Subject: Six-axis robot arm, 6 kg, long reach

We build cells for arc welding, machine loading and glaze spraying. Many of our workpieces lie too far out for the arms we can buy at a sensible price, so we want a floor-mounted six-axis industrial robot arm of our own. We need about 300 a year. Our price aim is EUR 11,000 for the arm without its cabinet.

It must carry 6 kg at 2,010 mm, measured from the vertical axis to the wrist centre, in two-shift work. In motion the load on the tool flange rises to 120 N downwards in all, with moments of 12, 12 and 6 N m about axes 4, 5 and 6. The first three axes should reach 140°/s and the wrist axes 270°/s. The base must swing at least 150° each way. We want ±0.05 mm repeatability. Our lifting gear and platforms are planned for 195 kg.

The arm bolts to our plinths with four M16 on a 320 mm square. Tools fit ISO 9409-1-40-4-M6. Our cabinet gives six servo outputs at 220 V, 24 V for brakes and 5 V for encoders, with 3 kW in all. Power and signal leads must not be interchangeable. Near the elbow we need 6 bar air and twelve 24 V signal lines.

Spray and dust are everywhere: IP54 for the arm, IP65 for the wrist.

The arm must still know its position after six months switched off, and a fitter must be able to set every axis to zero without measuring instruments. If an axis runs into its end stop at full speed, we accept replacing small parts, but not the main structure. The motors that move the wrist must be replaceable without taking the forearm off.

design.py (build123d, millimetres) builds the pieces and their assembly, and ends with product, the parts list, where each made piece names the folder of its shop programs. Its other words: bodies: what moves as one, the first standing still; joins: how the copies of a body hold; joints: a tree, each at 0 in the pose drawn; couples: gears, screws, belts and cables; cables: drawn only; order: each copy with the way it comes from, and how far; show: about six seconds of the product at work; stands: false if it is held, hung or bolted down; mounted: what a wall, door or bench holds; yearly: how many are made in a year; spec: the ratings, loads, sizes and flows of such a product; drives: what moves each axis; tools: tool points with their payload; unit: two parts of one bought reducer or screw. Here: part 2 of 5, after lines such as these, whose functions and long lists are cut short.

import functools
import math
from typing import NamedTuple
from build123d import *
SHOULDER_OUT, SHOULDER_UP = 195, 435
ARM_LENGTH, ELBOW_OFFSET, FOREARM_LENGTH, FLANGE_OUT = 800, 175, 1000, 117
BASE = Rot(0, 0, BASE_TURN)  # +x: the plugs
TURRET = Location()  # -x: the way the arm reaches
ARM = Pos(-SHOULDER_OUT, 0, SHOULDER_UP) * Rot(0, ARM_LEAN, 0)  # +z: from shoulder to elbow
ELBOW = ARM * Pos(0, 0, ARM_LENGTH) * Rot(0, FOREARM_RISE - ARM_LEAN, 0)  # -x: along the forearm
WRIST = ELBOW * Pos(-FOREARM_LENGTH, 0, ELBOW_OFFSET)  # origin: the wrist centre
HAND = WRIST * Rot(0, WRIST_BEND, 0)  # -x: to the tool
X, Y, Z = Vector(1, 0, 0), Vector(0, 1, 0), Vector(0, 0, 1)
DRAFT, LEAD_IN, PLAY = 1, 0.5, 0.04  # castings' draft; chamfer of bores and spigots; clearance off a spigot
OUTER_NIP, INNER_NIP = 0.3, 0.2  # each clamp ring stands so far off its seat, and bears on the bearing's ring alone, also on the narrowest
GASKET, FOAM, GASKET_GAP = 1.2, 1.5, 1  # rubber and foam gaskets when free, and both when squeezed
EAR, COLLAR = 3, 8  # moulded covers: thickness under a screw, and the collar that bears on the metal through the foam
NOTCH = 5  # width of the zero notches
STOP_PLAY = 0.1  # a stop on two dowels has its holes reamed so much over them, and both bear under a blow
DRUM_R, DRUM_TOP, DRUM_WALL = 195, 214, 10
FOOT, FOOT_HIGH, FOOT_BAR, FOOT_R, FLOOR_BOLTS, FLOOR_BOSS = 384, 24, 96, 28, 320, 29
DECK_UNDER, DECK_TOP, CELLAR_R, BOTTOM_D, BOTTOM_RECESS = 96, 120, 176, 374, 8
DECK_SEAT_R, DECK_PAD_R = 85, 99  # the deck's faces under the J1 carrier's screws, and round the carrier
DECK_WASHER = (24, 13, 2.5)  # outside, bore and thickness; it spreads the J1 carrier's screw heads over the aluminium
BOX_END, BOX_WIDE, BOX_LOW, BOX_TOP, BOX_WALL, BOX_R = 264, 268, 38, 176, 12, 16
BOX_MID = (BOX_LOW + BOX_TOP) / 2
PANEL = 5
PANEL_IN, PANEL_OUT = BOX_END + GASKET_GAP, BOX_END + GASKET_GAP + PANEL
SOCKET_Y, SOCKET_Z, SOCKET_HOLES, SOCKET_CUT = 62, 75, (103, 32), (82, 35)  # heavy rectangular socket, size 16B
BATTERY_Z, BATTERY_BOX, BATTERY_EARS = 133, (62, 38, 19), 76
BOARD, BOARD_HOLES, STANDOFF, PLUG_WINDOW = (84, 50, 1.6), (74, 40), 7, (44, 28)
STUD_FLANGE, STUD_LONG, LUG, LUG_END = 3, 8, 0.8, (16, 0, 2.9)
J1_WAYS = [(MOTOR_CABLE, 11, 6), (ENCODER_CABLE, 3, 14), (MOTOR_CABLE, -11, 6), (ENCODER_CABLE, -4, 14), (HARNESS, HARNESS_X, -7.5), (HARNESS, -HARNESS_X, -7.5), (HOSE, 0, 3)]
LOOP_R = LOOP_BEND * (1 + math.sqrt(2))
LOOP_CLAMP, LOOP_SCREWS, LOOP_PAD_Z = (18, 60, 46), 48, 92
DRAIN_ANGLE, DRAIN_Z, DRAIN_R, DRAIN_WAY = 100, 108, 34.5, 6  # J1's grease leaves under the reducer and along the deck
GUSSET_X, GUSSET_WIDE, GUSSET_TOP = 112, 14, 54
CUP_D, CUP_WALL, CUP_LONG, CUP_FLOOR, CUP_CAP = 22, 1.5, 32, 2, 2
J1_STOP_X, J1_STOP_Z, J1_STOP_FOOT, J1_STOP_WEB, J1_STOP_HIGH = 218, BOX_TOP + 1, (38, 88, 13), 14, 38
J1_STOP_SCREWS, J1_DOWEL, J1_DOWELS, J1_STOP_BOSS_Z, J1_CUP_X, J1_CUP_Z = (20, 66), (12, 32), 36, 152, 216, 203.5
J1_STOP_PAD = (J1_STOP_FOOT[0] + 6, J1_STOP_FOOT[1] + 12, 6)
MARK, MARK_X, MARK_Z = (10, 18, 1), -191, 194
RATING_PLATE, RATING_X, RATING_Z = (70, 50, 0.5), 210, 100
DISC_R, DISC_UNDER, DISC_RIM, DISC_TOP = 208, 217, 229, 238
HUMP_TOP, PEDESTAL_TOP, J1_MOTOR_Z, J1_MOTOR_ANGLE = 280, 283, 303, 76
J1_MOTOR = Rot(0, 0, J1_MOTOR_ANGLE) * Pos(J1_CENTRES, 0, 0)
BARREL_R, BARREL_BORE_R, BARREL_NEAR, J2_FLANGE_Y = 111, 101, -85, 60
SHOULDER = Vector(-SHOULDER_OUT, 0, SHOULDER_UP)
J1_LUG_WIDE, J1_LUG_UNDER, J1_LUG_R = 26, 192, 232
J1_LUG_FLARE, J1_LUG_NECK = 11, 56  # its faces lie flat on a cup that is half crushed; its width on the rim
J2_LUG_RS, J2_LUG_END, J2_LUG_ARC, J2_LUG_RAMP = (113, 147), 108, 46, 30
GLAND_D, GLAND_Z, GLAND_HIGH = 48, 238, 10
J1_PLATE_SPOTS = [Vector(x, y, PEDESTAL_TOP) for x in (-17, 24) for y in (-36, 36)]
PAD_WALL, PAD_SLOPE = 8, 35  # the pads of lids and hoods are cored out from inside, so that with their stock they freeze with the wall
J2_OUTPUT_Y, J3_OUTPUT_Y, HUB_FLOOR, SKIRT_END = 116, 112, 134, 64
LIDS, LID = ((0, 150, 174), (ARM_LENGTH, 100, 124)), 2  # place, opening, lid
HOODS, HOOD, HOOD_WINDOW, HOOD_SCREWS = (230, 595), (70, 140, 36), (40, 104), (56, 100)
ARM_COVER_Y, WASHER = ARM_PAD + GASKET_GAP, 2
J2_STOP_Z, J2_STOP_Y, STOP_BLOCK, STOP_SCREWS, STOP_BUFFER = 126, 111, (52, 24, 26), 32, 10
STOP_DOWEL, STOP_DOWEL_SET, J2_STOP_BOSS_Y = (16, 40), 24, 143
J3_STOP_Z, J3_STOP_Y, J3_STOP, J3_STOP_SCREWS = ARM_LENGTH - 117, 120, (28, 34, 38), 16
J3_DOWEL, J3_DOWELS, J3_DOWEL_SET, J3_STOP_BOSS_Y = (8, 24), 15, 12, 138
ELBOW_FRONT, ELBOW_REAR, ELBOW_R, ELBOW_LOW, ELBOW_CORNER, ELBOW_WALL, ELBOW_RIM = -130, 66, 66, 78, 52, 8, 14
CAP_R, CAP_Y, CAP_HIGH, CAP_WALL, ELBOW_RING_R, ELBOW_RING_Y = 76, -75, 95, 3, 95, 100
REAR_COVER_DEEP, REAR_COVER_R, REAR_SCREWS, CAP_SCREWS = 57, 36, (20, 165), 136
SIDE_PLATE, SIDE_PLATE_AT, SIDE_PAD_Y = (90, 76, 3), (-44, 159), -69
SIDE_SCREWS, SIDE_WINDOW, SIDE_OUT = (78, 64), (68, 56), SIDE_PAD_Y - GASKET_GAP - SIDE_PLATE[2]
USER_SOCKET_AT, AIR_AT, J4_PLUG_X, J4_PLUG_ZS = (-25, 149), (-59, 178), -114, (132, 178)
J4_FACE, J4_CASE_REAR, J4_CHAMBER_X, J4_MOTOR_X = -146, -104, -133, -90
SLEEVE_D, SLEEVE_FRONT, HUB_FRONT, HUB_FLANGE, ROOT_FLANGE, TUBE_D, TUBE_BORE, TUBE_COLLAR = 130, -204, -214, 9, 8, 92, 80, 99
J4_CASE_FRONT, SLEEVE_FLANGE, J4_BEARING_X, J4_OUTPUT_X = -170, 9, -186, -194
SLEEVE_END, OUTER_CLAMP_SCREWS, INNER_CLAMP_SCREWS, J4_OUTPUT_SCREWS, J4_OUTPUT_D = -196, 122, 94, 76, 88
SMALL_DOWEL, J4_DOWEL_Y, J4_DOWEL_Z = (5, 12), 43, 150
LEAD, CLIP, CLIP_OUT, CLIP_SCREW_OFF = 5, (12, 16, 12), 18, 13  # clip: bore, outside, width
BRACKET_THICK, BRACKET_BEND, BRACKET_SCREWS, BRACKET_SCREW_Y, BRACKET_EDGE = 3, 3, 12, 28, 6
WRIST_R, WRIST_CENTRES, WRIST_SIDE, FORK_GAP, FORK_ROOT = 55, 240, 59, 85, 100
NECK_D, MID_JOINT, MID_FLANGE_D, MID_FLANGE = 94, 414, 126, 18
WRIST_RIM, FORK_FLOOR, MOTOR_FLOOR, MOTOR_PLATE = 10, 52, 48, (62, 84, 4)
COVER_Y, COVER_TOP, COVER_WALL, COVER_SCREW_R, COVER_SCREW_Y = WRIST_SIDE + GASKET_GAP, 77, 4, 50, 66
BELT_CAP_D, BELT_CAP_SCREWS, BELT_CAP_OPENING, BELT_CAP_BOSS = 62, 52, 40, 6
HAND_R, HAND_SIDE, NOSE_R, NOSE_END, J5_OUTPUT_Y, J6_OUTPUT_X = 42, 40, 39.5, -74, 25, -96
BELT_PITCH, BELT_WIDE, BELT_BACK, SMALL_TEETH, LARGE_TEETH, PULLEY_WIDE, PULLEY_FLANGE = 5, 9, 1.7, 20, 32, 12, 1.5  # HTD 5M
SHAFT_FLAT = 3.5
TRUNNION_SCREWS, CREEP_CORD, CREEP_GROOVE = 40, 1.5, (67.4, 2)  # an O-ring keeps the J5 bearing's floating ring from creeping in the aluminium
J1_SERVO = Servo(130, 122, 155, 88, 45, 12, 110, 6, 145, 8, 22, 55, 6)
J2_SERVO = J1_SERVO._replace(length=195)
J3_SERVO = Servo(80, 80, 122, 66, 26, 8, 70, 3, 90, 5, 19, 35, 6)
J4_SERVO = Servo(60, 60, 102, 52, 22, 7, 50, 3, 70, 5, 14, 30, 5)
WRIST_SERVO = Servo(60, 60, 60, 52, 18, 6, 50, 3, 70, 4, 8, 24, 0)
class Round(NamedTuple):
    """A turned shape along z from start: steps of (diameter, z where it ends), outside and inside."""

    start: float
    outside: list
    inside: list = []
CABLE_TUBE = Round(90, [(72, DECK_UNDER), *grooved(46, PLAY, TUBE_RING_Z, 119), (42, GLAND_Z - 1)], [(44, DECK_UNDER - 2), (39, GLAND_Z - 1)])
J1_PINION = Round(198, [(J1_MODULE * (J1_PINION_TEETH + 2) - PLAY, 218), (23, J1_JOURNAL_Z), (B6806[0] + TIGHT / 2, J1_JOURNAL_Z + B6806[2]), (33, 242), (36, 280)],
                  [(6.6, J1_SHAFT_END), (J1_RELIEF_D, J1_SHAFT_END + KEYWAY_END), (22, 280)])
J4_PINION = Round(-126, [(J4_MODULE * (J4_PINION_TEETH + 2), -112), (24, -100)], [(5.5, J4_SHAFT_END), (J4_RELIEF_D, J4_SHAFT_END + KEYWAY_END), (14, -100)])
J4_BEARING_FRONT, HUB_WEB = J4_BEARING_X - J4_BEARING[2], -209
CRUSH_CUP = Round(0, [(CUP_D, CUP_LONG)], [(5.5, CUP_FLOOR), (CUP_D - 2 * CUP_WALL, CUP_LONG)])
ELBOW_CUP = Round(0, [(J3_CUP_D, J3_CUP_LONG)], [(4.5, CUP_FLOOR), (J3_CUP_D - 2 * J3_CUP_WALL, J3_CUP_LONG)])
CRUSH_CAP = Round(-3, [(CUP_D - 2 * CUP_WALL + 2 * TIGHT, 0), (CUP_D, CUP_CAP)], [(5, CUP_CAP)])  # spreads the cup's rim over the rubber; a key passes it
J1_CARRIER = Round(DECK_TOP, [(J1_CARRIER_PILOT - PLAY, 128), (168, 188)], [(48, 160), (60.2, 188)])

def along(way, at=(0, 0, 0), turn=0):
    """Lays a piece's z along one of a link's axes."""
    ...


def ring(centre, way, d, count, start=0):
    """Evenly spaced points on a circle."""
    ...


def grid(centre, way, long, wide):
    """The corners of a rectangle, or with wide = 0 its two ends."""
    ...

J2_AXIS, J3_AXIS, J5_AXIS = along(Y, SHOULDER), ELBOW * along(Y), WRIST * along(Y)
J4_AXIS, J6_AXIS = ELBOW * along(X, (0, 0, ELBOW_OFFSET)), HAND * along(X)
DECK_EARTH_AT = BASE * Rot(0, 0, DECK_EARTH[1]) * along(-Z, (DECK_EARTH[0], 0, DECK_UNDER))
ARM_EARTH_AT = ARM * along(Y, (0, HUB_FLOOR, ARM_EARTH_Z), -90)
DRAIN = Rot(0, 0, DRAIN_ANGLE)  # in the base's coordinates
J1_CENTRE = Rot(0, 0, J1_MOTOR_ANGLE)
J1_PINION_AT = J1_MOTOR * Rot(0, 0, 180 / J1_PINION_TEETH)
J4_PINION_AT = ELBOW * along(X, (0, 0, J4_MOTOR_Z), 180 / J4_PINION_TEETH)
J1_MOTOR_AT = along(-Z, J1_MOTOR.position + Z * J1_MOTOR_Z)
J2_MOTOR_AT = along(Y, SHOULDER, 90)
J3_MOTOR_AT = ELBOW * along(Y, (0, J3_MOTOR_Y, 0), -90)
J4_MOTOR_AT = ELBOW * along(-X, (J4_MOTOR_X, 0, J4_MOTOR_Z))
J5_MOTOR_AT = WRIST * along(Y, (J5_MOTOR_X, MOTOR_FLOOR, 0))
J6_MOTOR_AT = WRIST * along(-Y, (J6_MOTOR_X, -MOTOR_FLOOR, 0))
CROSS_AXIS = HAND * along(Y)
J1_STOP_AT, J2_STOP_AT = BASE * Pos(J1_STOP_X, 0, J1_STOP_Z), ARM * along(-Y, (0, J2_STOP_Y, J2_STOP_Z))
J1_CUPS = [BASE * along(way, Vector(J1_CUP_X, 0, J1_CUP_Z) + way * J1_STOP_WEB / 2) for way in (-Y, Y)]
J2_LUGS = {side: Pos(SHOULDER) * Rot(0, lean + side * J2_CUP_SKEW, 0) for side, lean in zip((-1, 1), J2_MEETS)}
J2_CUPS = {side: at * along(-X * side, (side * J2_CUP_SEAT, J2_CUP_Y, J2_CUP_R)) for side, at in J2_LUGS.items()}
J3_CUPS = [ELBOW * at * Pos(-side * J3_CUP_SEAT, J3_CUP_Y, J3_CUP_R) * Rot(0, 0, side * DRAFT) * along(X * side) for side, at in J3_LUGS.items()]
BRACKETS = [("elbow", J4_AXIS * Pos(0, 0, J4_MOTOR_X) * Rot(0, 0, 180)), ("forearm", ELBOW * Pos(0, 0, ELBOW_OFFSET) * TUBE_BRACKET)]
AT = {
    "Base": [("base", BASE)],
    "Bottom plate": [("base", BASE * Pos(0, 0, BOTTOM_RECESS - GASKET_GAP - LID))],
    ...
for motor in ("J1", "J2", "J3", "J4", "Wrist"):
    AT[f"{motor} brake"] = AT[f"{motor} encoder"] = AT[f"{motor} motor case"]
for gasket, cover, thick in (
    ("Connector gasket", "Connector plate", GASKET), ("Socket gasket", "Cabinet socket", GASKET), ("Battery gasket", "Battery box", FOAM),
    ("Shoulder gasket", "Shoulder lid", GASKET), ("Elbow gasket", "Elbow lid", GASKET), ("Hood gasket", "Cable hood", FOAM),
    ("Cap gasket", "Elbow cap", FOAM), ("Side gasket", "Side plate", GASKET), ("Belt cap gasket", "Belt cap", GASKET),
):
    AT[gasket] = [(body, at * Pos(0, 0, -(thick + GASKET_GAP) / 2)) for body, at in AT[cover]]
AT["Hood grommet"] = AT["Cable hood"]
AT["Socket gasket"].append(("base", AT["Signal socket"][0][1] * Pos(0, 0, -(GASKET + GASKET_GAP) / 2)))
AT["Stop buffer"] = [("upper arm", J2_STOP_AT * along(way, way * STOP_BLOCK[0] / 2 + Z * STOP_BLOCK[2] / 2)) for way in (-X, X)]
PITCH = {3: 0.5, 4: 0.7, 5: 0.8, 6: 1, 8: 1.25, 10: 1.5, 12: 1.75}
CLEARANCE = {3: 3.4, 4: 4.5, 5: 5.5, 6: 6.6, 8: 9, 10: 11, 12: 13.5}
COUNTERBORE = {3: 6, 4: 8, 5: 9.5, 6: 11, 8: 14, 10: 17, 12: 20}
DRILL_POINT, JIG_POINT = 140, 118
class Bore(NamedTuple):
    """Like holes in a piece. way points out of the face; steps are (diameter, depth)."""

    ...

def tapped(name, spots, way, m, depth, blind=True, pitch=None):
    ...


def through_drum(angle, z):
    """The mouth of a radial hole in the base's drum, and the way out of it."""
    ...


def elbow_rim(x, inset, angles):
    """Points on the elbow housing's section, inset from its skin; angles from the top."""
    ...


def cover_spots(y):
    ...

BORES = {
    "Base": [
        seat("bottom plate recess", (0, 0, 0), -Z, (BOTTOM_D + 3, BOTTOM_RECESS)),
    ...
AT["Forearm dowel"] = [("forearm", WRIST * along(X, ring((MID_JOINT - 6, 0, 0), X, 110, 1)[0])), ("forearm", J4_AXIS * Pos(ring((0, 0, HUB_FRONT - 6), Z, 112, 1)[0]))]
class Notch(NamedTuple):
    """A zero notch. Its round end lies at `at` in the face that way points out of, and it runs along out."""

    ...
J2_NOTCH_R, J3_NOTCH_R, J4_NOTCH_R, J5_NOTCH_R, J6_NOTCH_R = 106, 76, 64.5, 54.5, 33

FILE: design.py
NOTCHES = {
    "Turret": [Notch("J1", (-201, 0, J1_LUG_UNDER), -Z, -X, 5, 34), Notch("J2", (-SHOULDER_OUT, J2_FLANGE_Y, SHOULDER_UP + J2_NOTCH_R), Y, Z, 8)],
    "Upper arm": [Notch("J2", (0, SKIRT_END, J2_NOTCH_R), -Y, Z, 8), Notch("J3", (J3_NOTCH_R, J3_OUTPUT_Y - 8, ARM_LENGTH), -Y, X, 8)],
    "Elbow housing": [Notch("J3", (J3_NOTCH_R, ELBOW_RING_Y, 0), Y, X, 5, 20)],
    "Outer clamp ring": [Notch("J4", (J4_NOTCH_R, 0, SLEEVE_FRONT), -Z, X, 5)],
    "Forearm hub": [Notch("J4", (J4_NOTCH_R, 0, HUB_FRONT), -Z, X, HUB_FLANGE + 0.5)],
    "Wrist body": [Notch("J5", (-J5_NOTCH_R, WRIST_SIDE, 0), Y, -X, 17)],
    "Tilting housing": [Notch("J5 and J6", (-J5_NOTCH_R, NOSE_R, 0), Y, -X, 3, 22)],
    "Tool flange": [Notch("J6", (0, -J6_NOTCH_R, J6_OUTPUT_X), Z, -Y, 15.5)],
}
SCREWS = {}


def holes(name, piece, link, spots, way, steps, kind, pitch=0, blind=False, drilled=0):
    """Gives a piece holes that are laid out in a link's coordinates."""
    own = AT[piece][0][1].inverse() * link
    BORES.setdefault(piece, []).append(Bore(name, [(own * Pos(p)).position for p in spots], (own * Pos(way)).position - own.position, steps, kind, pitch, blind, drilled=drilled))


def bolts(name, body, link, spots, way, m, length, grip, through=(), into=None, sink=0, wall=0, kind="ISO4762", pitch=None):
    """A set of screws whose heads bear at spots and face way. They pass grip of the pieces in through, from counterbores sink deep,
    and hold in into, which is tapped blind or right through its wall."""
    spots, pitch = [Vector(p) for p in spots], pitch or PITCH[m]
    SCREWS[name] = (kind, m, length)
    AT.setdefault(name, []).extend((body, link * along(way, p)) for p in spots)
    for piece in through:
        holes(name, piece, link, [p + way * sink for p in spots], way, [(COUNTERBORE[m], sink)] * bool(sink) + [(CLEARANCE[m], sink + grip)], "clear")
    if into:
        holes(name, into, link, [p - way * grip for p in spots], way, [(m, wall or length - grip + 1)], "tap", pitch, not wall)


def motor_spots(servo):
    return ring((0, 0, -servo.flange), Z, servo.circle, 4, 45)


def on_axis(z, d, count, start=0):
    return ring((0, 0, z), Z, d, count, start)


# Socket cap screws are of class 12.9 and are set with thread locker, which also seals those that pass a wall; on ABS they have a nylon patch.
# The joint faces of the J4 gear case and gear, the root sleeve and its clamp ring, the J4 shim, the J5 reducer and the trunnion get flange sealant
PANEL_SPOTS = [Vector(PANEL_OUT, y, BOX_MID + side * (BOX_TOP - BOX_LOW - BOX_WALL) / 2) for y in (-116, -40, 40, 116) for side in (-1, 1)]
BOTTOM_SPOTS = on_axis(BOTTOM_RECESS - GASKET_GAP - LID, 364, 12, 15)
bolts("Bottom plate screw", "base", BASE, BOTTOM_SPOTS, -Z, 4, 12, LID + GASKET_GAP, ["Bottom plate"], "Base")
bolts("Connector plate screw", "base", BASE, PANEL_SPOTS, X, 5, 16, PANEL + GASKET_GAP, ["Connector plate", "Connector gasket"], "Base")
for name in ("Cabinet socket", "Signal socket"):
    bolts("Socket screw", "base", AT[name][0][1], grid((0, 0, 4), Z, *SOCKET_HOLES), Z, 4, 10, 4 + GASKET_GAP, [name], "Connector plate", wall=PANEL)
bolts("Battery box screw", "base", AT["Battery box"][0][1], grid((0, 0, EAR), Z, BATTERY_EARS, 0), Z, 4, 8, EAR + GASKET_GAP, ["Battery box"], "Connector plate", wall=PANEL)
bolts("Board screw", "base", AT["Battery board"][0][1], grid((0, 0, BOARD[2]), Z, *BOARD_HOLES), Z, 3, 6, BOARD[2])
bolts("Earth screw", "base", DECK_EARTH_AT, [(0, 0, LUG)], Z, 6, 12, LUG, into="Base")
bolts("Cable tube screw", "base", BASE, on_axis(CABLE_TUBE.start, 60, 4, 45), -Z, 4, 14, 6, ["Cable tube"], "Base")
bolts("Loop clamp screw", "base", AT["Loop clamp"][0][1] * Rot(0, 0, 90), grid((0, 0, -LOOP_CLAMP[2] / 2), Z, LOOP_SCREWS, 0), -Z, 5, 55, LOOP_CLAMP[2], ["Loop clamp"], "Base")
bolts("J1 carrier screw", "base", BASE, on_axis(DECK_UNDER - DECK_WASHER[2], 142, 9), -Z, 12, 45, DECK_TOP - DECK_UNDER + DECK_WASHER[2], ["Base"], "J1 reducer carrier")
AT["Deck washer"] = [(body, at * Pos(0, 0, -DECK_WASHER[2])) for body, at in AT["J1 carrier screw"]]
J1_DOWEL_SPOTS = [Vector(0, side * J1_DOWELS / 2, 0) for side in (-1, 1)]
bolts("J1 stop screw", "base", J1_STOP_AT, grid((0, 0, J1_STOP_FOOT[2] - 8), Z, *J1_STOP_SCREWS), Z, 8, 20, J1_STOP_FOOT[2] - 8, ["J1 stop"], "Base", sink=8)
holes("stop dowels", "Base", J1_STOP_AT, J1_DOWEL_SPOTS, Z, [(J1_DOWEL[0], J1_DOWEL[1] - J1_STOP_FOOT[2])], "ream", blind=True)
holes("dowels", "J1 stop", J1_STOP_AT, [p + Z * J1_STOP_FOOT[2] for p in J1_DOWEL_SPOTS], Z, [(J1_DOWEL[0] + STOP_PLAY, J1_STOP_FOOT[2])], "ream")
AT["J1 stop dowel"] = [("base", J1_STOP_AT * Pos(p + Z * (J1_STOP_FOOT[2] - J1_DOWEL[1]))) for p in J1_DOWEL_SPOTS]
bolts("Stop block screw", "upper arm", J2_STOP_AT, grid((0, 0, 18), Z, STOP_SCREWS, 0), Z, 8, 35, 18, ["Stop block"], "Upper arm", sink=8)
holes("stop dowel", "Upper arm", J2_STOP_AT, [Vector()], Z, [(STOP_DOWEL[0], STOP_DOWEL_SET)], "ream", blind=True)
holes("dowel", "Stop block", J2_STOP_AT, [Vector()], -Z, [(STOP_DOWEL[0], STOP_DOWEL[1] - STOP_DOWEL_SET + 1)], "ream", blind=True)
AT["Stop dowel"] = [("upper arm", J2_STOP_AT * Pos(0, 0, -STOP_DOWEL_SET))]
for body, at in AT["Crush cup"]:
    bolts("Crush cup screw", body, at, [(0, 0, CUP_FLOOR)], Z, 5, 8, CUP_FLOOR, into="Turret" * (body == "turret"))
holes("Crush cup screw", "J1 stop", J1_CUPS[0], [Vector()], Z, [(5, J1_STOP_WEB)], "tap", PITCH[5])
bolts("J1 case screw", "turret", TURRET, on_axis(148, 233, 14), -Z, 10, 40, 24, ["J1 reducer case"], "Turret")
bolts("J1 gear screw", "J1 centre gear", J1_CENTRE, on_axis(210, 68, 6), Z, 5, 16, 10, ["J1 centre gear"], "J1 reducer input", sink=6, wall=11)
bolts("J1 pinion screw", "J1 rotor", J1_PINION_AT, [(0, 0, J1_PINION.start)], -Z, 6, 65, 50, into="J1 rotor")
bolts("J1 plate screw", "turret", J1_MOTOR, [p + Z * 6.5 for p in J1_PLATE_SPOTS], Z, 6, 20, 6.5, ["J1 motor plate"], "Turret", sink=6.5)
bolts("Large motor screw", "turret", J1_MOTOR_AT, motor_spots(J1_SERVO), -Z, 8, 25, J1_SERVO.flange, ["J1 motor case"], "J1 motor plate", wall=J1_MOTOR_Z - PEDESTAL_TOP)
bolts("Large motor screw", "turret", J2_MOTOR_AT, motor_spots(J2_SERVO), -Z, 8, 25, J2_SERVO.flange, ["J2 motor case"], "Turret")
bolts("Clamp screw", "turret", AT["Harness clamp"][0][1], grid((0, 0, 5), Z, 52, 0), Z, 5, 12, 5, ["Harness clamp"], "Turret")
bolts("J2 case screw", "turret", J2_AXIS, on_axis(84, 174, 16, 11.25), Z, 8, 40, 24, ["J2 reducer case"], "Turret")
bolts("J2 input screw", "J2 rotor", J2_AXIS, [(0, 0, 106)], Z, 6, 65, 51, into="J2 rotor")
bolts("Arm screw", "upper arm", ARM, ring((0, HUB_FLOOR + WASHER, 0), Y, 102, 12, 15), Y, 10, 35, HUB_FLOOR + WASHER - J2_OUTPUT_Y, ["Upper arm"], "J2 reducer carrier")
bolts("Elbow screw", "upper arm", ARM, ring((0, HUB_FLOOR + WASHER, ARM_LENGTH), Y, 60, 6), Y, 10, 40, HUB_FLOOR + WASHER - J3_OUTPUT_Y, ["Upper arm"], "J3 reducer carrier")
AT["Hub washer"] = [(body, at * Pos(0, 0, -WASHER)) for body, at in AT["Arm screw"] + AT["Elbow screw"]]
for lid, (z, opening, _) in zip(("Shoulder lid", "Elbow lid"), LIDS):
    bolts("Lid screw", "upper arm", ARM, ring((0, ARM_COVER_Y + LID, z), Y, opening + 13, 6), Y, 4, 12, LID + GASKET_GAP, [lid], "Upper arm", wall=PAD_WALL)
for k, (body, at) in enumerate(AT["Cable hood"]):
    bolts("Hood screw", body, at, grid((0, 0, EAR), Z, *HOOD_SCREWS), Z, 4, 12, EAR + GASKET_GAP, ["Cable hood"] * (k == 0), "Upper arm", wall=PAD_WALL)
for k, (body, at) in enumerate(AT["Arm clamp"]):
    bolts("Arm clamp screw", body, at, grid((0, 0, 5), Z, 52, 0), Z, 5, 16, 5, ["Arm clamp"] * (k == 0), "Upper arm", wall=PAD_WALL)
J3_STOP_AT, J3_DOWEL_SPOTS = AT["Elbow stop"][0][1], grid((0, 0, 0), Z, J3_DOWELS, 0)
bolts("Elbow stop screw", "upper arm", J3_STOP_AT * Rot(0, 0, 90), grid((0, 0, 30), Z, J3_STOP_SCREWS, 0), Z, 8, 45, 30, ["Elbow stop"], "Upper arm", sink=8, wall=J3_STOP_BOSS_Y - J3_STOP_Y)
holes("elbow stop dowels", "Upper arm", J3_STOP_AT, J3_DOWEL_SPOTS, Z, [(J3_DOWEL[0], J3_DOWEL_SET)], "ream", blind=True)
holes("dowels", "Elbow stop", J3_STOP_AT, J3_DOWEL_SPOTS, -Z, [(J3_DOWEL[0] + STOP_PLAY, J3_DOWEL[1] - J3_DOWEL_SET + 1)], "ream", blind=True)
AT["Elbow dowel"] = [("upper arm", J3_STOP_AT * Pos(p - Z * J3_DOWEL_SET)) for p in J3_DOWEL_SPOTS]
for at in J3_CUPS:
    bolts("Elbow cup screw", "elbow", at, [(0, 0, CUP_FLOOR)], Z, 4, 10, CUP_FLOOR, into="Elbow housing")
bolts("Arm earth screw", "upper arm", ARM_EARTH_AT, [(0, 0, LUG)], Z, 6, 10, LUG, into="Upper arm")
bolts("J3 case screw", "elbow", J3_AXIS, on_axis(82, 124, 16, 11.25), Z, 5, 30, 20, ["J3 reducer case"], "Elbow housing")
bolts("J3 input screw", "J3 rotor", J3_AXIS, [(0, 0, 100)], Z, 5, 65, 55, into="J3 rotor")
bolts("J3 motor screw", "elbow", J3_MOTOR_AT, motor_spots(J3_SERVO), -Z, 5, 20, J3_SERVO.flange, ["J3 motor case"], "Elbow housing")
bolts("Cap screw", "elbow", AT["Elbow cap"][0][1], on_axis(EAR, CAP_SCREWS, 4), Z, 4, 12, EAR + GASKET_GAP, ["Elbow cap"], "Elbow housing")
bolts("Rear cover screw", "elbow", ELBOW, elbow_rim(ELBOW_REAR + GASKET_GAP + EAR, 7, REAR_SCREWS), X, 4, 12, EAR + GASKET_GAP, ["Rear cover"], "Elbow housing")
bolts("Side plate screw", "elbow", AT["Side plate"][0][1], grid((0, 0, SIDE_PLATE[2]), Z, *SIDE_SCREWS), Z, 3, 10, SIDE_PLATE[2] + GASKET_GAP, ["Side plate"], "Elbow housing", kind="ISO7380")
bolts("Gear case screw", "elbow", ELBOW, elbow_rim(J4_FACE + 6, 6.5, (20, 65, 110, 165)), -X, 5, 20, 10, ["J4 gear case"], "Elbow housing", sink=6)
bolts("J4 plate screw", "elbow", ELBOW, elbow_rim(J4_MOTOR_X - 5, 22, (30, 75, 115)), X, 4, 16, 9, ["J4 motor plate"], "J4 gear case", sink=5)
J4_DOWEL_SPOTS = [Vector(J4_CASE_REAR, side * J4_DOWEL_Y, J4_DOWEL_Z) for side in (-1, 1)]
holes("plate dowels", "J4 gear case", ELBOW, J4_DOWEL_SPOTS, X, [(SMALL_DOWEL[0], SMALL_DOWEL[1] / 2)], "ream", blind=True)
holes("dowel", "J4 motor plate", ELBOW, J4_DOWEL_SPOTS[:1], -X, [(SMALL_DOWEL[0], J4_MOTOR_X - J4_CASE_REAR)], "ream")
AT["J4 plate dowel"] = [("elbow", ELBOW * along(X, p - X * SMALL_DOWEL[1] / 2)) for p in J4_DOWEL_SPOTS]
BRACKET_SPOTS = [Vector(x, BRACKET_SCREW_Y, BRACKET_THICK) for x in (0, BRACKET_SCREWS)]
for k, ((body, at), into) in enumerate(zip(BRACKETS, ("J4 motor plate", "Forearm tube"))):
    bolts("Bracket screw", body, at, BRACKET_SPOTS, Z, 4, 10, BRACKET_THICK, ["Lead bracket"] * (k == 0), into)
    bolts("Clip screw", body, at, [(CLIP_SCREW_OFF, CLIP[0] / 2, CLIP_OUT)], -Y, 4, 6, (CLIP[1] - CLIP[0]) / 2, ["Lead clip"] * (k == 0), "Lead bracket" * (k == 0), wall=BRACKET_THICK)
bolts("J4 motor screw", "elbow", J4_MOTOR_AT, motor_spots(J4_SERVO), -Z, 5, 16, J4_SERVO.flange, ["J4 motor case"], "J4 motor plate", wall=J4_MOTOR_X - J4_CASE_REAR)
bolts("J4 pinion screw", "J4 rotor", J4_PINION_AT, [(0, 0, J4_PINION.start)], -Z, 5, 16, 6, into="J4 rotor")
bolts("J4 gear screw", "J4 gear", J4_AXIS, on_axis(-116.5, 45, 6), Z, 3, 16, 8.5, ["J4 gear"], "J4 wave generator", sink=3.5)
J4_CASE_SPOTS = on_axis(J4_CASE_FRONT - 4, 101, 12, 15)
bolts("J4 case screw", "elbow", J4_AXIS, J4_CASE_SPOTS, -Z, 4, 35, J4_FACE - J4_CASE_FRONT + 4, ["J4 reducer case"], "J4 gear case")
holes("J4 case screw", "Root sleeve", J4_AXIS, [p - Z * (SLEEVE_FLANGE - 4) for p in J4_CASE_SPOTS], -Z, [(COUNTERBORE[4], SLEEVE_FLANGE - 4), (CLEARANCE[4], SLEEVE_FLANGE)], "clear")
J4_OUTPUT_SPOTS = on_axis(HUB_WEB + 5.5, J4_OUTPUT_SCREWS, 8, 22.5)
bolts("J4 output screw", "forearm", J4_AXIS, J4_OUTPUT_SPOTS, -Z, 5, 20, J4_OUTPUT_X - HUB_WEB - 5.5, ["Forearm hub"], "J4 reducer output", sink=5.5)
bolts("Outer clamp screw", "elbow", J4_AXIS, on_axis(SLEEVE_FRONT + 3, OUTER_CLAMP_SCREWS, 12, 7.5), -Z, 3, 12, SLEEVE_END - SLEEVE_FRONT - 3, ["Outer clamp ring"], "Root sleeve", sink=3)
bolts("Inner clamp screw", "forearm", J4_AXIS, on_axis(J4_BEARING_X + 3, INNER_CLAMP_SCREWS, 12, 15), Z, 3, 8, 3 + INNER_NIP, ["Inner clamp ring"], "Forearm hub")
bolts("Sleeve screw", "forearm", J4_AXIS, on_axis(HUB_FRONT - ROOT_FLANGE, 112, 12, 15), -Z, 5, 16, ROOT_FLANGE, ["Forearm tube"], "Forearm hub", wall=HUB_FLANGE)
bolts("Wrist screw", "forearm", WRIST, ring((MID_JOINT + MID_FLANGE - 2, 0, 0), X, 110, 10, 18), X, 5, 30, MID_FLANGE - 2, ["Forearm tube"], "Wrist body", wall=MID_FLANGE + 2)
for k, at in enumerate((J5_MOTOR_AT, J6_MOTOR_AT)):
    bolts("Wrist motor screw", "forearm", at, motor_spots(WRIST_SERVO), -Z, 4, 10, WRIST_SERVO.flange, ["Wrist motor case"] * (k == 0), "Wrist motor plate" * (k == 0), wall=MOTOR_PLATE[2])
    bolts("Tension screw", "forearm", at, grid((0, 0, MOTOR_PLATE[2]), Z, 32, 73), Z, 4, 12, MOTOR_PLATE[2], into="Wrist body", wall=12)
for cover, way in (("Near cover", -Y), ("Far cover", Y)):
    bolts("Cover screw", "forearm", WRIST, cover_spots(way.Y * COVER_SCREW_Y), way, 3, 12, COVER_SCREW_Y - WRIST_SIDE, [cover], "Wrist body", sink=COVER_TOP - COVER_SCREW_Y)
bolts("Cup screw", "forearm", AT["Belt cap"][0][1], on_axis(LID, BELT_CAP_SCREWS, 12, 15), Z, 3, 8, LID + GASKET_GAP, ["Belt cap"], "Near cover", wall=BELT_CAP_BOSS, kind="ISO7380")
bolts("J5 case screw", "forearm", J5_AXIS, on_axis(55, 70, 8, 22.5), Z, 4, 10, 3, ["J5 reducer case"], "Wrist body", sink=4, wall=10)
bolts("J5 output screw", "hand", CROSS_AXIS, on_axis(18, 23, 6, 30), -Z, 4, 12, 7, ["Tilting housing"], "J5 reducer output")
bolts("Trunnion screw", "hand", CROSS_AXIS, on_axis(-48, TRUNNION_SCREWS, 6, 30), -Z, 3, 14, 8, ["Trunnion"], "Tilting housing", sink=4)
bolts("J6 case screw", "hand", J6_AXIS, on_axis(-90, 72, 8, 22.5), -Z, 3, 25, 16, ["J6 reducer case"], "Tilting housing", sink=4)
bolts("Flange screw", "flange", J6_AXIS, on_axis(-105, 58, 8, 22.5), -Z, 3, 16, 9, ["Tool flange"], "J6 reducer output", sink=6, wall=11)
# Grease ports, M10 x 1: each gear room is filled through one, with its vent open. J1's old grease is pushed down through the reducer
# and out of the base; the mitre gears have two taper plugs on the back of the tilting housing
J1_PLUG_AT = (40, -56, 243)
for body, link, spot, way, into, wall in (
    ("turret", TURRET, J1_PLUG_AT, Z, "Turret", 25),
    ("upper arm", ARM, (0, HUB_FLOOR, 0), Y, "Upper arm", HUB_FLOOR - J2_OUTPUT_Y),
    ("upper arm", ARM, (0, HUB_FLOOR, ARM_LENGTH), Y, "Upper arm", HUB_FLOOR - J3_OUTPUT_Y),
    *(("elbow", ELBOW, (J4_PLUG_X, SIDE_PAD_Y, z), -Y, "Elbow housing", 21) for z in J4_PLUG_ZS),
):
    bolts("Grease plug", body, link, [spot], way, 10, 8, 0, into=into, wall=wall, kind="DIN908", pitch=1)

for room, body, link, into, wall in (
    ("J1", "turret", along(Z, (-44, -36, DISC_TOP)), "Turret", 21),
    ("J2", "turret", Pos(SHOULDER) * Rot(0, 45, 0) * Pos(0, 34, BARREL_R), "Turret", 42),
    ("J3", "elbow", ELBOW * along(X, (ELBOW_RING_R - 0.8, 38, 0)), "Elbow housing", 49),
    *(("mitre gear", "hand", HAND * Rot(0, angle, 0) * Pos(0, 0, HAND_R), "Tilting housing", 28) for angle in (65, 115)),
):
    bolts("Vent plug", body, link, [(0, 0, -0.5)], Z, 10, 8, 0, kind="DIN906", pitch=1)
    holes(f"{room} vent", into, link, [Vector()], Z, [(10, 11)], "tap", 1, drilled=wall)
(DRAIN_MOUTH,), DRAIN_OUT = through_drum(DRAIN_ANGLE, DRAIN_Z)
bolts("Drain plug", "base", BASE * DRAIN, [(DRAIN_MOUTH.dot(DRAIN_OUT) - 1, 0, DRAIN_Z)], X, 16, 10, 0, kind="DIN906", pitch=1.5)
BORES["J1 reducer carrier"].append(Bore("grease way", ring((0, 0, DECK_TOP), Z, 2 * DRAIN_R, 1, DRAIN_ANGLE), -Z, [(DRAIN_WAY, J1_CARRIER.outside[-1][1] - DECK_TOP)], "clear"))
# Set screws bear on the shafts' flats.
SET_Z, MITRE_SET_Z = 6.5, -20
for pulley, teeth, length in (("Small pulley", SMALL_TEETH, 8), ("Large pulley", LARGE_TEETH, 16)):
    for body, at in AT[pulley]:
        bolts(f"{pulley} set screw", body, at, [(SHAFT_FLAT + length, 0, SET_Z)], X, 3, length, 0, kind="ISO4026")
    BORES[pulley] = [tapped("set screw", [(teeth * BELT_PITCH / 2 / math.pi - 0.6, 0, SET_Z)], X, 3, teeth * BELT_PITCH / 2 / math.pi - 2.6, False)]
for body, at in AT["Mitre gear"]:
    bolts("Mitre set screw", body, at, [(9.5, 0, MITRE_SET_Z)], X, 4, 5, 0, kind="ISO4026")
BORES["Mitre gear"] = [tapped("set screw", [(10, 0, MITRE_SET_Z)], X, 4, 7, False)]
holes("air coupling", "Connector plate", AT["Air coupling"][0][1], [Vector()], Z, [(12, PANEL)], "tap", 1)
holes("air coupling", "Side plate", AT["Air coupling"][1][1], [Vector()], Z, [(12, SIDE_PLATE[2])], "tap", 1)
holes("user socket", "Side plate", AT["User socket"][0][1], [Vector()], Z, [(18, SIDE_PLATE[2])], "tap", 1)


# ---------------------------------------------------------------- sketches and features that many pieces share
def corners(shape):
    """The half section of a turned shape as (radius, z), with a lead-in on every outside corner."""
    def run(steps):
        ends = [shape.start, *(z for _, z in steps)]
        return [(d / 2, z) for (d, _), a, b in zip(steps, ends, ends[1:]) for z in (a, b)]

    sharp = [Vector(p) for p in run(shape.outside) + run(shape.inside or [(0, shape.outside[-1][1])])[::-1]]
    points = []
    for a, b, c in zip(sharp[-1:] + sharp, sharp, sharp[1:] + sharp[:1]):
        edge = min(LEAD_IN, (a - b).length / 5, (c - b).length / 5)
        if b.X >= 4 - PLAY and (b - a).cross(c - b).Z > 0:
            points += [b + (a - b).normalized() * edge, b + (c - b).normalized() * edge]
        else:
            points.append(b)
    return [(p.X, p.Y) for p in points]


def outline(points, plane=Plane.XY):
    return Face(Wire.make_polygon([plane.from_local_coords(p) for p in dict.fromkeys(map(tuple, points))]))


def half_section(points):
    return outline(points, Plane.XZ)


def turn(shape):
    revolve(half_section(corners(shape)), Axis.Z)


def has_lead_in(bore, d, long):
    return bore.kind == "seat" and long > 2 and d not in bore.free


def bore_section(bore):
    points, above = [(0, 0)], 0
    for d, depth in bore.steps:
        lead = LEAD_IN if has_lead_in(bore, d, depth - above) else 0
        points += [(d / 2 + lead, -above)] + [(d / 2, -above - lead)] * bool(lead) + [(d / 2, -depth)]
        above = depth
    if bore.blind or bore.drilled:
        r, beyond = (d - bore.pitch) / 2, bore.drilled or above + 3 * bore.pitch + 1
        points += [(r, -above)] * bool(bore.pitch) + [(r, -beyond)]
        above = beyond + bore.blind * r / math.tan(math.radians((JIG_POINT if bore.drilled else DRILL_POINT) / 2))
    return half_section(points + [(0, -above)])


def notch_floor(notch):
    return stadium(NOTCH / 2, (0, notch.long), Plane(Vector(notch.at) - notch.way * notch.deep, x_dir=notch.out, z_dir=notch.way))


def machine(piece):
    """Cuts a piece's seats, then its holes and its zero notches."""
    for seats in (True, False):
        cuts = []
        for bore in BORES.get(piece, []):
            if (bore.kind == "seat") == seats:
                cutter = Solid.revolve(bore_section(bore), 360, Axis.Z)
                cuts += [cutter.moved(Location(Plane(p, z_dir=bore.way))) for p in bore.spots]
        if cuts:
            add(cuts, mode=Mode.SUBTRACT)
    for notch in NOTCHES.get(piece, []):
        draw(notch_floor(notch), notch.way, notch.deep + 1, mode=Mode.SUBTRACT)


def level(way, at):
    """The plane across way at that distance along it."""
    return Plane(along(way, way * at))


def disc(centre, way, d):
    return Face(Wire.make_circle(d / 2, Plane(along(way, centre))))


def pad(centre, way, long, wide, r):
    """A rectangle with round corners; long lies along x, or along z on a face across x."""
    flat = Face.make_rect(long, wide)
    return (flat.fillet_2d(r, flat.vertices()) if r else flat).moved(along(way, centre))


def stadium(r, centres, plane):
    a, b = (plane.from_local_coords((c, 0)) for c in centres)
    u, v = plane.x_dir * r, plane.y_dir * r
    return Face(Wire([Edge.make_three_point_arc(a + v, a - u, a - v), Edge.make_line(a - v, b - v), Edge.make_three_point_arc(b - v, b + u, b + v), Edge.make_line(b + v, a + v)]))


def draw(face, way, amount, taper=0.0, mode=Mode.ADD):
    """Extrudes a face along way; with taper it narrows as it goes."""
    extrude(face if face.normal_at().dot(way) > 0 else -face, amount=amount, taper=taper, mode=mode)


def post(centre, way, d, high, taper=0.0, mode=Mode.ADD):
    """A round boss or pocket from centre along way."""
    revolve(Plane(along(way, centre)).location * half_section([(0, 0), (d / 2, 0), (d / 2 - high * math.tan(math.radians(taper)), high), (0, high)]), Axis(centre, way), mode=mode)


def spin(centre, way, points, mode=Mode.ADD):
    """Revolves (radius, height) points about way."""
    revolve(along(way, centre) * half_section(points), Axis(centre, way), mode=mode)


def edges_on(part, way, at, within=0.01):
    """The edges that lie in the plane across way."""
    return [e for e in part.edges() if all(abs((e @ t).dot(way) - at) < within for t in (0, 0.3, 0.6, 1))]


def blend(part, r):
    """Rounds the corners where the last feature meets the rest."""
    fillet(part.edges(Select.NEW), r)


def tooth_gaps(module, teeth, backlash):
    """The gaps of an involute spur gear of 20 degrees, with a tooth on +x."""
    pitch, base, root, tip = module * teeth / 2, module * teeth / 2 * math.cos(math.radians(20)), module * (teeth / 2 - 1.25), module * (teeth / 2 + 1.2)
    involute = lambda r: math.tan(math.acos(min(base / r, 1))) - math.acos(min(base / r, 1))
    half = lambda r: (math.pi * module / 2 + backlash) / 2 / pitch - involute(pitch) + involute(r)
    flank = [max(base, root), (max(base, root) + tip) / 2, tip]
    one, other = ([Vector(r * math.cos(half(r)), side * r * math.sin(half(r))) for r in flank] for side in (1, -1))
    foot = [p.normalized() * root for p in (other[0], one[0])] if base > root else []
    gap = Face(Wire([Edge.make_three_point_arc(*one), Edge.make_line(one[2], other[2]), Edge.make_three_point_arc(*other), *Wire.make_polygon([other[0], *foot, one[0]], close=False).edges()]))
    return [gap.rotate(Axis.Z, 360 * (k + 0.5) / teeth) for k in range(teeth)]


KEY_HIGH = {6: 2.5, 5: 2}  # parallel keys stand so far out of their shafts; the hub's way is 0.3 deeper


def keyway(servo, z0, z1):
    draw(outline([(0, -servo.key / 2), (keyway_depth(servo), -servo.key / 2), (keyway_depth(servo), servo.key / 2), (0, servo.key / 2)], Plane.XY.offset(z0)), Z, z1 - z0, mode=Mode.SUBTRACT)


def keyway_depth(servo):
    return servo.shaft / 2 + KEY_HIGH[servo.key] + 0.3


def flat(at, z0, z1):
    draw(pad((at + 2, 0, z0), Z, 4, 12, 0), Z, z1 - z0, mode=Mode.SUBTRACT)


# ---------------------------------------------------------------- base
def box_section(x, inset=0):
    return pad((x, 0, BOX_MID), X, BOX_TOP - BOX_LOW - 2 * inset, BOX_WIDE - 2 * inset, max(BOX_R - inset, 6))


def base_casting(stock=0):
    """Drum, foot bars and plug box, with stock on the faces that are milled."""
    lean = math.tan(math.radians(DRAFT))
    with BuildPart() as base:
        post((0, 0, 0), Z, 2 * DRUM_R, DRUM_TOP + stock, DRAFT)
        for side in (-1, 1):
            bar = Face.make_rect(FOOT_BAR, FOOT).moved(Pos(side * (FOOT - FOOT_BAR) / 2, 0, 0))
            draw(bar.fillet_2d(FOOT_R, bar.vertices().group_by(Axis.X)[-(side > 0)]), Z, FOOT_HIGH, DRAFT)
        draw(pad((0, 0, 0), Z, FOOT - FOOT_BAR, FOOT - 30, 0), Z, FOOT_HIGH, DRAFT)
        fillet([e for e in edges_on(base, Z, FOOT_HIGH) if e.geom_type == GeomType.CIRCLE and e.radius > CELLAR_R], 6)
        if stock:
            for face in base.faces().filter_by(Plane.XY).group_by(Axis.Z)[0]:
                draw(face, -Z, stock)
        for spot in grid((0, 0, FOOT_HIGH), Z, FLOOR_BOLTS, FLOOR_BOLTS):
            post(spot, Z, 44, FLOOR_BOSS - FOOT_HIGH, 20)
        with BuildPart():
            draw(pad((GUSSET_X, FOOT / 2 - 26, FOOT_HIGH - 1), Z, GUSSET_WIDE, 48, 0), Z, GUSSET_TOP, 3 * DRAFT)
            split(bisect_by=Plane((0, FOOT / 2 - 4, FOOT_HIGH), z_dir=(0, GUSSET_TOP - FOOT_HIGH, 32)), keep=Keep.BOTTOM)
            mirror(about=Plane.YZ)
            mirror(about=Plane.XZ)
        draw(box_section(130), X, BOX_END + stock - 130)
        blend(base, 6)
        draw(pad((J1_STOP_X, 0, BOX_TOP - BOX_WALL), Z, *J1_STOP_PAD), Z, J1_STOP_Z + stock - BOX_TOP + BOX_WALL)
        draw(pad((MARK_X, 0, MARK_Z + 8), -X, 40, 60, 0), -X, 6, mode=Mode.SUBTRACT)
        # rooms: under the deck, over it, and in the box
        room = box_section(130, BOX_WALL)
        with BuildPart(mode=Mode.SUBTRACT):
            draw(room, X, BOX_END + stock - 130)
            post((0, 0, 0), Z, 2 * DRUM_R - 2, DRUM_TOP, mode=Mode.SUBTRACT)
            draw(pad((J1_STOP_X - 20, 0, BOX_TOP - BOX_WALL), Z, J1_STOP_PAD[0] + 40, J1_STOP_PAD[1] + 8, 10), -Z, BOX_TOP - BOX_WALL - J1_STOP_BOSS_Z, 20, Mode.SUBTRACT)
            draw(pad((120, 0, 72), X, 44, 214, 10), X, 90)
        spin((0, 0, 0), Z, [(0, -stock), (CELLAR_R, -stock), (CELLAR_R - 2, DECK_UNDER - 8), (CELLAR_R - 12, DECK_UNDER + 2), (DECK_SEAT_R + 4, DECK_UNDER + 2), (DECK_SEAT_R, DECK_UNDER), (DECK_SEAT_R - stock, DECK_UNDER - stock), (0, DECK_UNDER - stock)], Mode.SUBTRACT)
        inner = DRUM_R - DRUM_WALL - DRUM_TOP * lean
        spin((0, 0, 0), Z, [(0, DRUM_TOP + stock), (inner, DRUM_TOP + stock), (inner - 3, DECK_TOP + 9), (inner - 12, DECK_TOP), (DECK_PAD_R + 6, DECK_TOP), (DECK_PAD_R, DECK_TOP + 4), (DECK_PAD_R - stock, DECK_TOP + 4 + stock), (0, DECK_TOP + 4 + stock)], Mode.SUBTRACT)
        post((0, 0, DECK_UNDER - 4), Z, 38, 40, mode=Mode.SUBTRACT)
        draw(DRAIN * disc((DECK_SEAT_R + 5, 0, DRAIN_Z), X, 27), DRAIN_OUT, DRUM_R - DRUM_WALL - DECK_SEAT_R - 5)  # the bead round the grease outlet
        draw(pad((0, LOOP_R, LOOP_PAD_Z), Z, LOOP_CLAMP[0] + 6, LOOP_CLAMP[1] + 4, 5), Z, 10, -10)
    return base.part


def make_base():
    with BuildPart() as base:
        add(base_casting())
        machine("Base")
    return base.part


def make_plate(piece, face, thick, *openings):
    """A flat piece from sheet."""
    with BuildPart() as plate:
        draw(face, Z, thick)
        for opening in openings:
            draw(opening, Z, thick, mode=Mode.SUBTRACT)
        machine(piece)
    return plate.part


def make_gasket(face, opening, spots, m, thick=GASKET):
    """Rubber has a hole for each screw, foam for each collar."""
    d = COLLAR + 0.2 if thick == FOAM else CLEARANCE[m]
    return make_plate(None, face, thick, opening, *(disc((p.X, p.Y, 0), Z, d) for p in spots))


def collars(spots, way):
    for spot in spots:
        post(spot, -way, COLLAR, GASKET_GAP, 2 * DRAFT)


def make_deck_washer():
    outside, bore, thick = DECK_WASHER
    return make_plate(None, disc((0, 0, 0), Z, outside), thick, disc((0, 0, 0), Z, bore))


def make_bottom_plate():
    return make_plate("Bottom plate", disc((0, 0, 0), Z, BOTTOM_D), LID)


def make_bottom_gasket():
    return make_gasket(disc((0, 0, 0), Z, BOTTOM_D), disc((0, 0, 0), Z, 2 * CELLAR_R + 2), BOTTOM_SPOTS, 4)


def panel_face(inset=0):
    return pad((0, 0, 0), Z, BOX_TOP - BOX_LOW - 2 * inset, BOX_WIDE - 2 * inset, max(BOX_R - inset, 6))


def make_connector_plate():
    sockets = [pad((SOCKET_Z - BOX_MID, y, 0), Z, *SOCKET_CUT[::-1], 2) for y in (-SOCKET_Y, SOCKET_Y)]
    window = pad((BATTERY_Z - BOX_MID, 0, 0), Z, *PLUG_WINDOW[::-1], 5)  # two fingers reach the battery plugs through it
    return make_plate("Connector plate", panel_face(), PANEL, *sockets, window)


def make_connector_gasket():
    return make_gasket(panel_face(), panel_face(BOX_WALL), [Vector(p.Z - BOX_MID, p.Y) for p in PANEL_SPOTS], 5)


def socket_flange():
    return pad((0, 0, 0), Z, SOCKET_HOLES[0] + 12, 43, 4)


def make_socket_gasket():
    return make_gasket(socket_flange(), pad((0, 0, 0), Z, *SOCKET_CUT, 2), grid((0, 0, 0), Z, *SOCKET_HOLES), 4)


def make_cabinet_socket(piece, pins):
    """The power socket has pins and the signal socket has sleeves, so that neither takes the other's lead."""
    with BuildPart() as socket:
        draw(socket_flange(), Z, 4)
        draw(pad((0, 0, 4), Z, 93, 43, 5), Z, 23)
        draw(pad((0, 0, 0), Z, SOCKET_CUT[0] - 2, SOCKET_CUT[1] - 1, 2), -Z, 12)
        draw(pad((0, 0, 27), Z, 84, 35, 2), -Z, 14, mode=Mode.SUBTRACT)
        if pins:
            with Locations((0, 0, 18)), GridLocations(7, 7, 10, 4):
                Cylinder(1.25, 10)
        else:
            draw(pad((0, 0, 13), Z, 72, 31, 2), Z, 13)
            with Locations((0, 0, 26)), GridLocations(5.5, 4.6, 12, 6):
                Hole(1, 8)
        with Locations((0, 0, 16)), GridLocations(50, 45, 2, 2):
            Cylinder(3, 6, rotation=(90, 0, 0))  # pins for the locking levers
        machine(piece)
    return socket.part


def make_battery_box():
    long, wide, high = BATTERY_BOX
    with BuildPart() as box:
        draw(pad((0, 0, 0), Z, long, wide, 5), Z, high, DRAFT)
        fillet(edges_on(box, Z, high), 3)
        draw(stadium(7, (-BATTERY_EARS / 2, BATTERY_EARS / 2), Plane.XY), Z, EAR)
        with BuildPart(mode=Mode.SUBTRACT) as room:
            draw(pad((0, 0, 0), Z, long - 5, wide - 5, 2.5), Z, high - 2.5, DRAFT)
            fillet(edges_on(room, Z, high - 2.5), 1)
        collars(grid((0, 0, 0), Z, BATTERY_EARS, 0), Z)
        machine("Battery box")
    return box.part


def make_battery_gasket():
    long, wide, _ = BATTERY_BOX
    plan = (pad((0, 0, 0), Z, long + 2, wide + 2, 6) + stadium(7, (-BATTERY_EARS / 2, BATTERY_EARS / 2), Plane.XY)).face()
    return make_gasket(plan, pad((0, 0, 0), Z, long - 5, wide - 5, 2.5), grid((0, 0, 0), Z, BATTERY_EARS, 0), 4, FOAM)


def make_battery_pack():
    with BuildPart() as pack:
        draw(pad((-28.2, 0, 8.7), X, 17.4, 32.4, 8), X, 56.4)
        fillet(edges_on(pack, X, -28.2) + edges_on(pack, X, 28.2), 3)
    return pack.part


def make_battery_board():
    with BuildPart() as board:
        draw(pad((0, 0, 0), Z, *BOARD[:2], 0), Z, BOARD[2])
        with GridLocations(*BOARD_HOLES, 2, 2):
            Hole(1.6)
    return board.part


def make_standoff():
    with BuildPart() as standoff:
        turn(Round(0, [(6.5, 0.8), (5, STANDOFF)], [(0, 1), (3, STANDOFF)]))
    return standoff.part


def make_earth_stud():
    with BuildPart() as stud:
        turn(Round(-STUD_FLANGE, [(12, 0), (6, STUD_LONG)]))
    return stud.part


def make_earth_lug(barrel):
    with BuildPart() as lug:
        post((0, 0, 0), Z, 12, LUG)
        draw(pad((6, 0, 0), Z, 12, 5, 0), Z, LUG)
        post(LUG_END, -X, barrel, 8)
        post((0, 0, 0), Z, 6.4, LUG, mode=Mode.SUBTRACT)
    return lug.part


def make_earth_nut():
    with BuildPart() as nut:
        with BuildSketch():
            RegularPolygon(5, 6, major_radius=False)
            Circle(3, mode=Mode.SUBTRACT)
        extrude(amount=5.2)
    return nut.part


def make_air_coupling():
    with BuildPart() as coupling:
        turn(Round(-14, [(10, -6), (12, 0), (16, 11), (18, 14)], [(6, 14)]))
        with BuildSketch():
            RegularPolygon(9.5, 6, major_radius=False)
            Circle(3, mode=Mode.SUBTRACT)
        extrude(amount=5)
    return coupling.part


def make_home_mark():
    with BuildPart() as mark:
        draw(pad((0, 0, 0), Z, *MARK[:2], 1), Z, MARK[2])
        draw(pad((0, 0, MARK[2]), Z, 0.2, MARK[1] - 4, 0), -Z, 0.3, mode=Mode.SUBTRACT)
    return mark.part


def make_rating_plate():
    return make_plate(None, pad((0, 0, 0), Z, *RATING_PLATE[:2], 2), RATING_PLATE[2])


def make_turned(piece, shape):
    with BuildPart() as part:
        turn(shape)
        machine(piece)
    return part.part


def make_cable_tube():
    return make_turned("Cable tube", CABLE_TUBE)


def make_bush(shape, flare):
    """The cables bend over its bell mouth, clear of the metal."""
    r = shape.inside[0][0] / 2
    with BuildPart() as bush:
        turn(shape)
        spin((0, 0, shape.start), Z, [(0, 0), (r + flare, 0), (r, 2 * flare), (0, 2 * flare)], Mode.SUBTRACT)
        for depth, radius in ((2 * flare, 2 * flare), (0, flare)):
            fillet(min(edges_on(bush, Z, shape.start + depth), key=lambda e: e.radius), radius)
    return bush.part


def make_cable_gland():
    with BuildPart() as gland:
        post((0, 0, 0), Z, GLAND_D + 2, GLAND_HIGH)  # as it is before it is pressed in
        for d, x, y in J1_WAYS:
            post((x, y, 0), Z, d, GLAND_HIGH, mode=Mode.SUBTRACT)
    return gland.part


def make_loop_clamp():
    long, wide, high = LOOP_CLAMP
    with BuildPart() as clamp:
        draw(pad((0, 0, -high / 2), Z, long, wide, 3), Z, high)
        for d, z, y in J1_WAYS:
            post((-long / 2, y, z), X, d, long, mode=Mode.SUBTRACT)
        machine("Loop clamp")
    return clamp.part


def make_block(piece, size):
    with BuildPart() as block:
        draw(pad((0, 0, 0), Z, *size[:2], 2), Z, size[2])
        chamfer(edges_on(block, Z, size[2]), LEAD_IN)
        machine(piece)
    return block.part


def make_j1_stop():
    wide, long, thick = J1_STOP_FOOT
    with BuildPart() as stop:
        draw(pad((0, 0, 0), Z, wide, long, 2), Z, thick)
        draw(pad((0, 0, 0), Z, wide, J1_STOP_WEB, 2), Z, J1_STOP_HIGH)
        chamfer(edges_on(stop, Z, J1_STOP_HIGH), LEAD_IN)
        machine("J1 stop")
    return stop.part


def make_crush_cup():
    return make_turned("Crush cup", CRUSH_CUP)


def make_crush_cap():
    return make_turned("Crush cap", CRUSH_CAP)


def make_stop_block():
    return make_block("Stop block", STOP_BLOCK)


def make_elbow_stop():
    return make_block("Elbow stop", J3_STOP)


def make_elbow_cup():
    return make_turned("Elbow cup", ELBOW_CUP)


def make_stop_buffer():
    """Rubber of 90 Shore A, bonded to each end of the stop block."""
    return make_plate(None, pad((0, 0, 0), Z, STOP_BLOCK[2] - 2, STOP_BLOCK[1], 2), STOP_BUFFER)


# ---------------------------------------------------------------- turret
def hump(inset):
    """The raised back of the turret: sloping front and flanks, and a round back over the rim."""
    plans = []
    for z, front, x, y in ((DISC_TOP - 3, 48, 122, 172), (HUMP_TOP, 80, 185, 96)):
        half = [(front + 1.3 * inset, -BARREL_NEAR - 2 - inset), (x + inset, y - 1.5 * inset), (DISC_R + 10, y - 1.5 * inset)]
        plans.append(outline(half + [(u, -v) for u, v in half[::-1]], Plane.XY.offset(min(z, HUMP_TOP - inset))))
    with BuildPart() as back:
        loft(plans, ruled=True)
        post((0, 0, DISC_RIM), Z, 2 * (197.4 - inset), 60, 3.8, Mode.INTERSECT)
        fillet(edges_on(back, Z, HUMP_TOP - inset), 4)
    return back.part


def hump_window(z):
    return pad((160, 0, z), Z, 40, 90, 18)


def hump_room():
    """The hollow in the raised back, open underneath"""
    with BuildPart() as room:
        add(hump(11))
        split(bisect_by=Plane.YZ.offset(88))
        draw(hump_window(DISC_UNDER), Z, 24)
    return room.part

def j1_lug():
    """A wedge that strikes the J1 stop's cups, on a wide neck that passes over them."""
    half = lambda r: J1_LUG_WIDE / 2 + (r - J1_STOP_X) * math.tan(math.radians(J1_LUG_FLARE))
    plan = lambda points, z: outline([(-r, y) for r, y in points] + [(-r, -y) for r, y in points[::-1]], Plane.XY.offset(z))
    side = [(186, DISC_TOP - 2), (194, DISC_TOP + 2), (205, DISC_TOP + 2), (222, DISC_RIM + 1), (J1_LUG_R, 212), (J1_LUG_R, 198), (J1_LUG_R - 6, J1_LUG_UNDER), (205, J1_LUG_UNDER), (204, DISC_UNDER), (192, DISC_UNDER)]
    with BuildPart() as lug:
        draw(plan([(r, half(r)) for r in (200, J1_LUG_R)], J1_LUG_UNDER), Z, DISC_UNDER - J1_LUG_UNDER)
        draw(plan([(186, J1_LUG_NECK / 2), (DISC_R, J1_LUG_NECK / 2), (J1_LUG_R, half(J1_LUG_R))], DISC_UNDER), Z, DISC_TOP + 2 - DISC_UNDER)
        draw(outline([(-r, z) for r, z in side], Plane.XZ.offset(J1_LUG_NECK)), Y, 2 * J1_LUG_NECK, mode=Mode.INTERSECT)
    return lug.part


def j2_lug(side):
    """A sector on the barrel, with a flat face for its cup and a sloping back."""
    (inner, outer), at = J2_LUG_RS, J2_LUGS[side]
    section = outline([(8, BARREL_R - 6), (54, outer), (J2_LUG_END, outer), (J2_LUG_END, inner), (J2_FLANGE_Y - 3, inner), (J2_FLANGE_Y - 3, BARREL_R - 6)], Plane.YZ)
    back = at * Rot(0, side * J2_LUG_RAMP, 0) * Location(Plane((0, J2_LUG_END, 0), z_dir=(side, 1, 0)))
    with BuildPart() as lug:
        revolve(at * section, Axis(SHOULDER, Y * side), J2_LUG_ARC)
        for face in (J2_CUPS[side], back):
            split(bisect_by=Plane(face), keep=Keep.BOTTOM)
    return lug.part
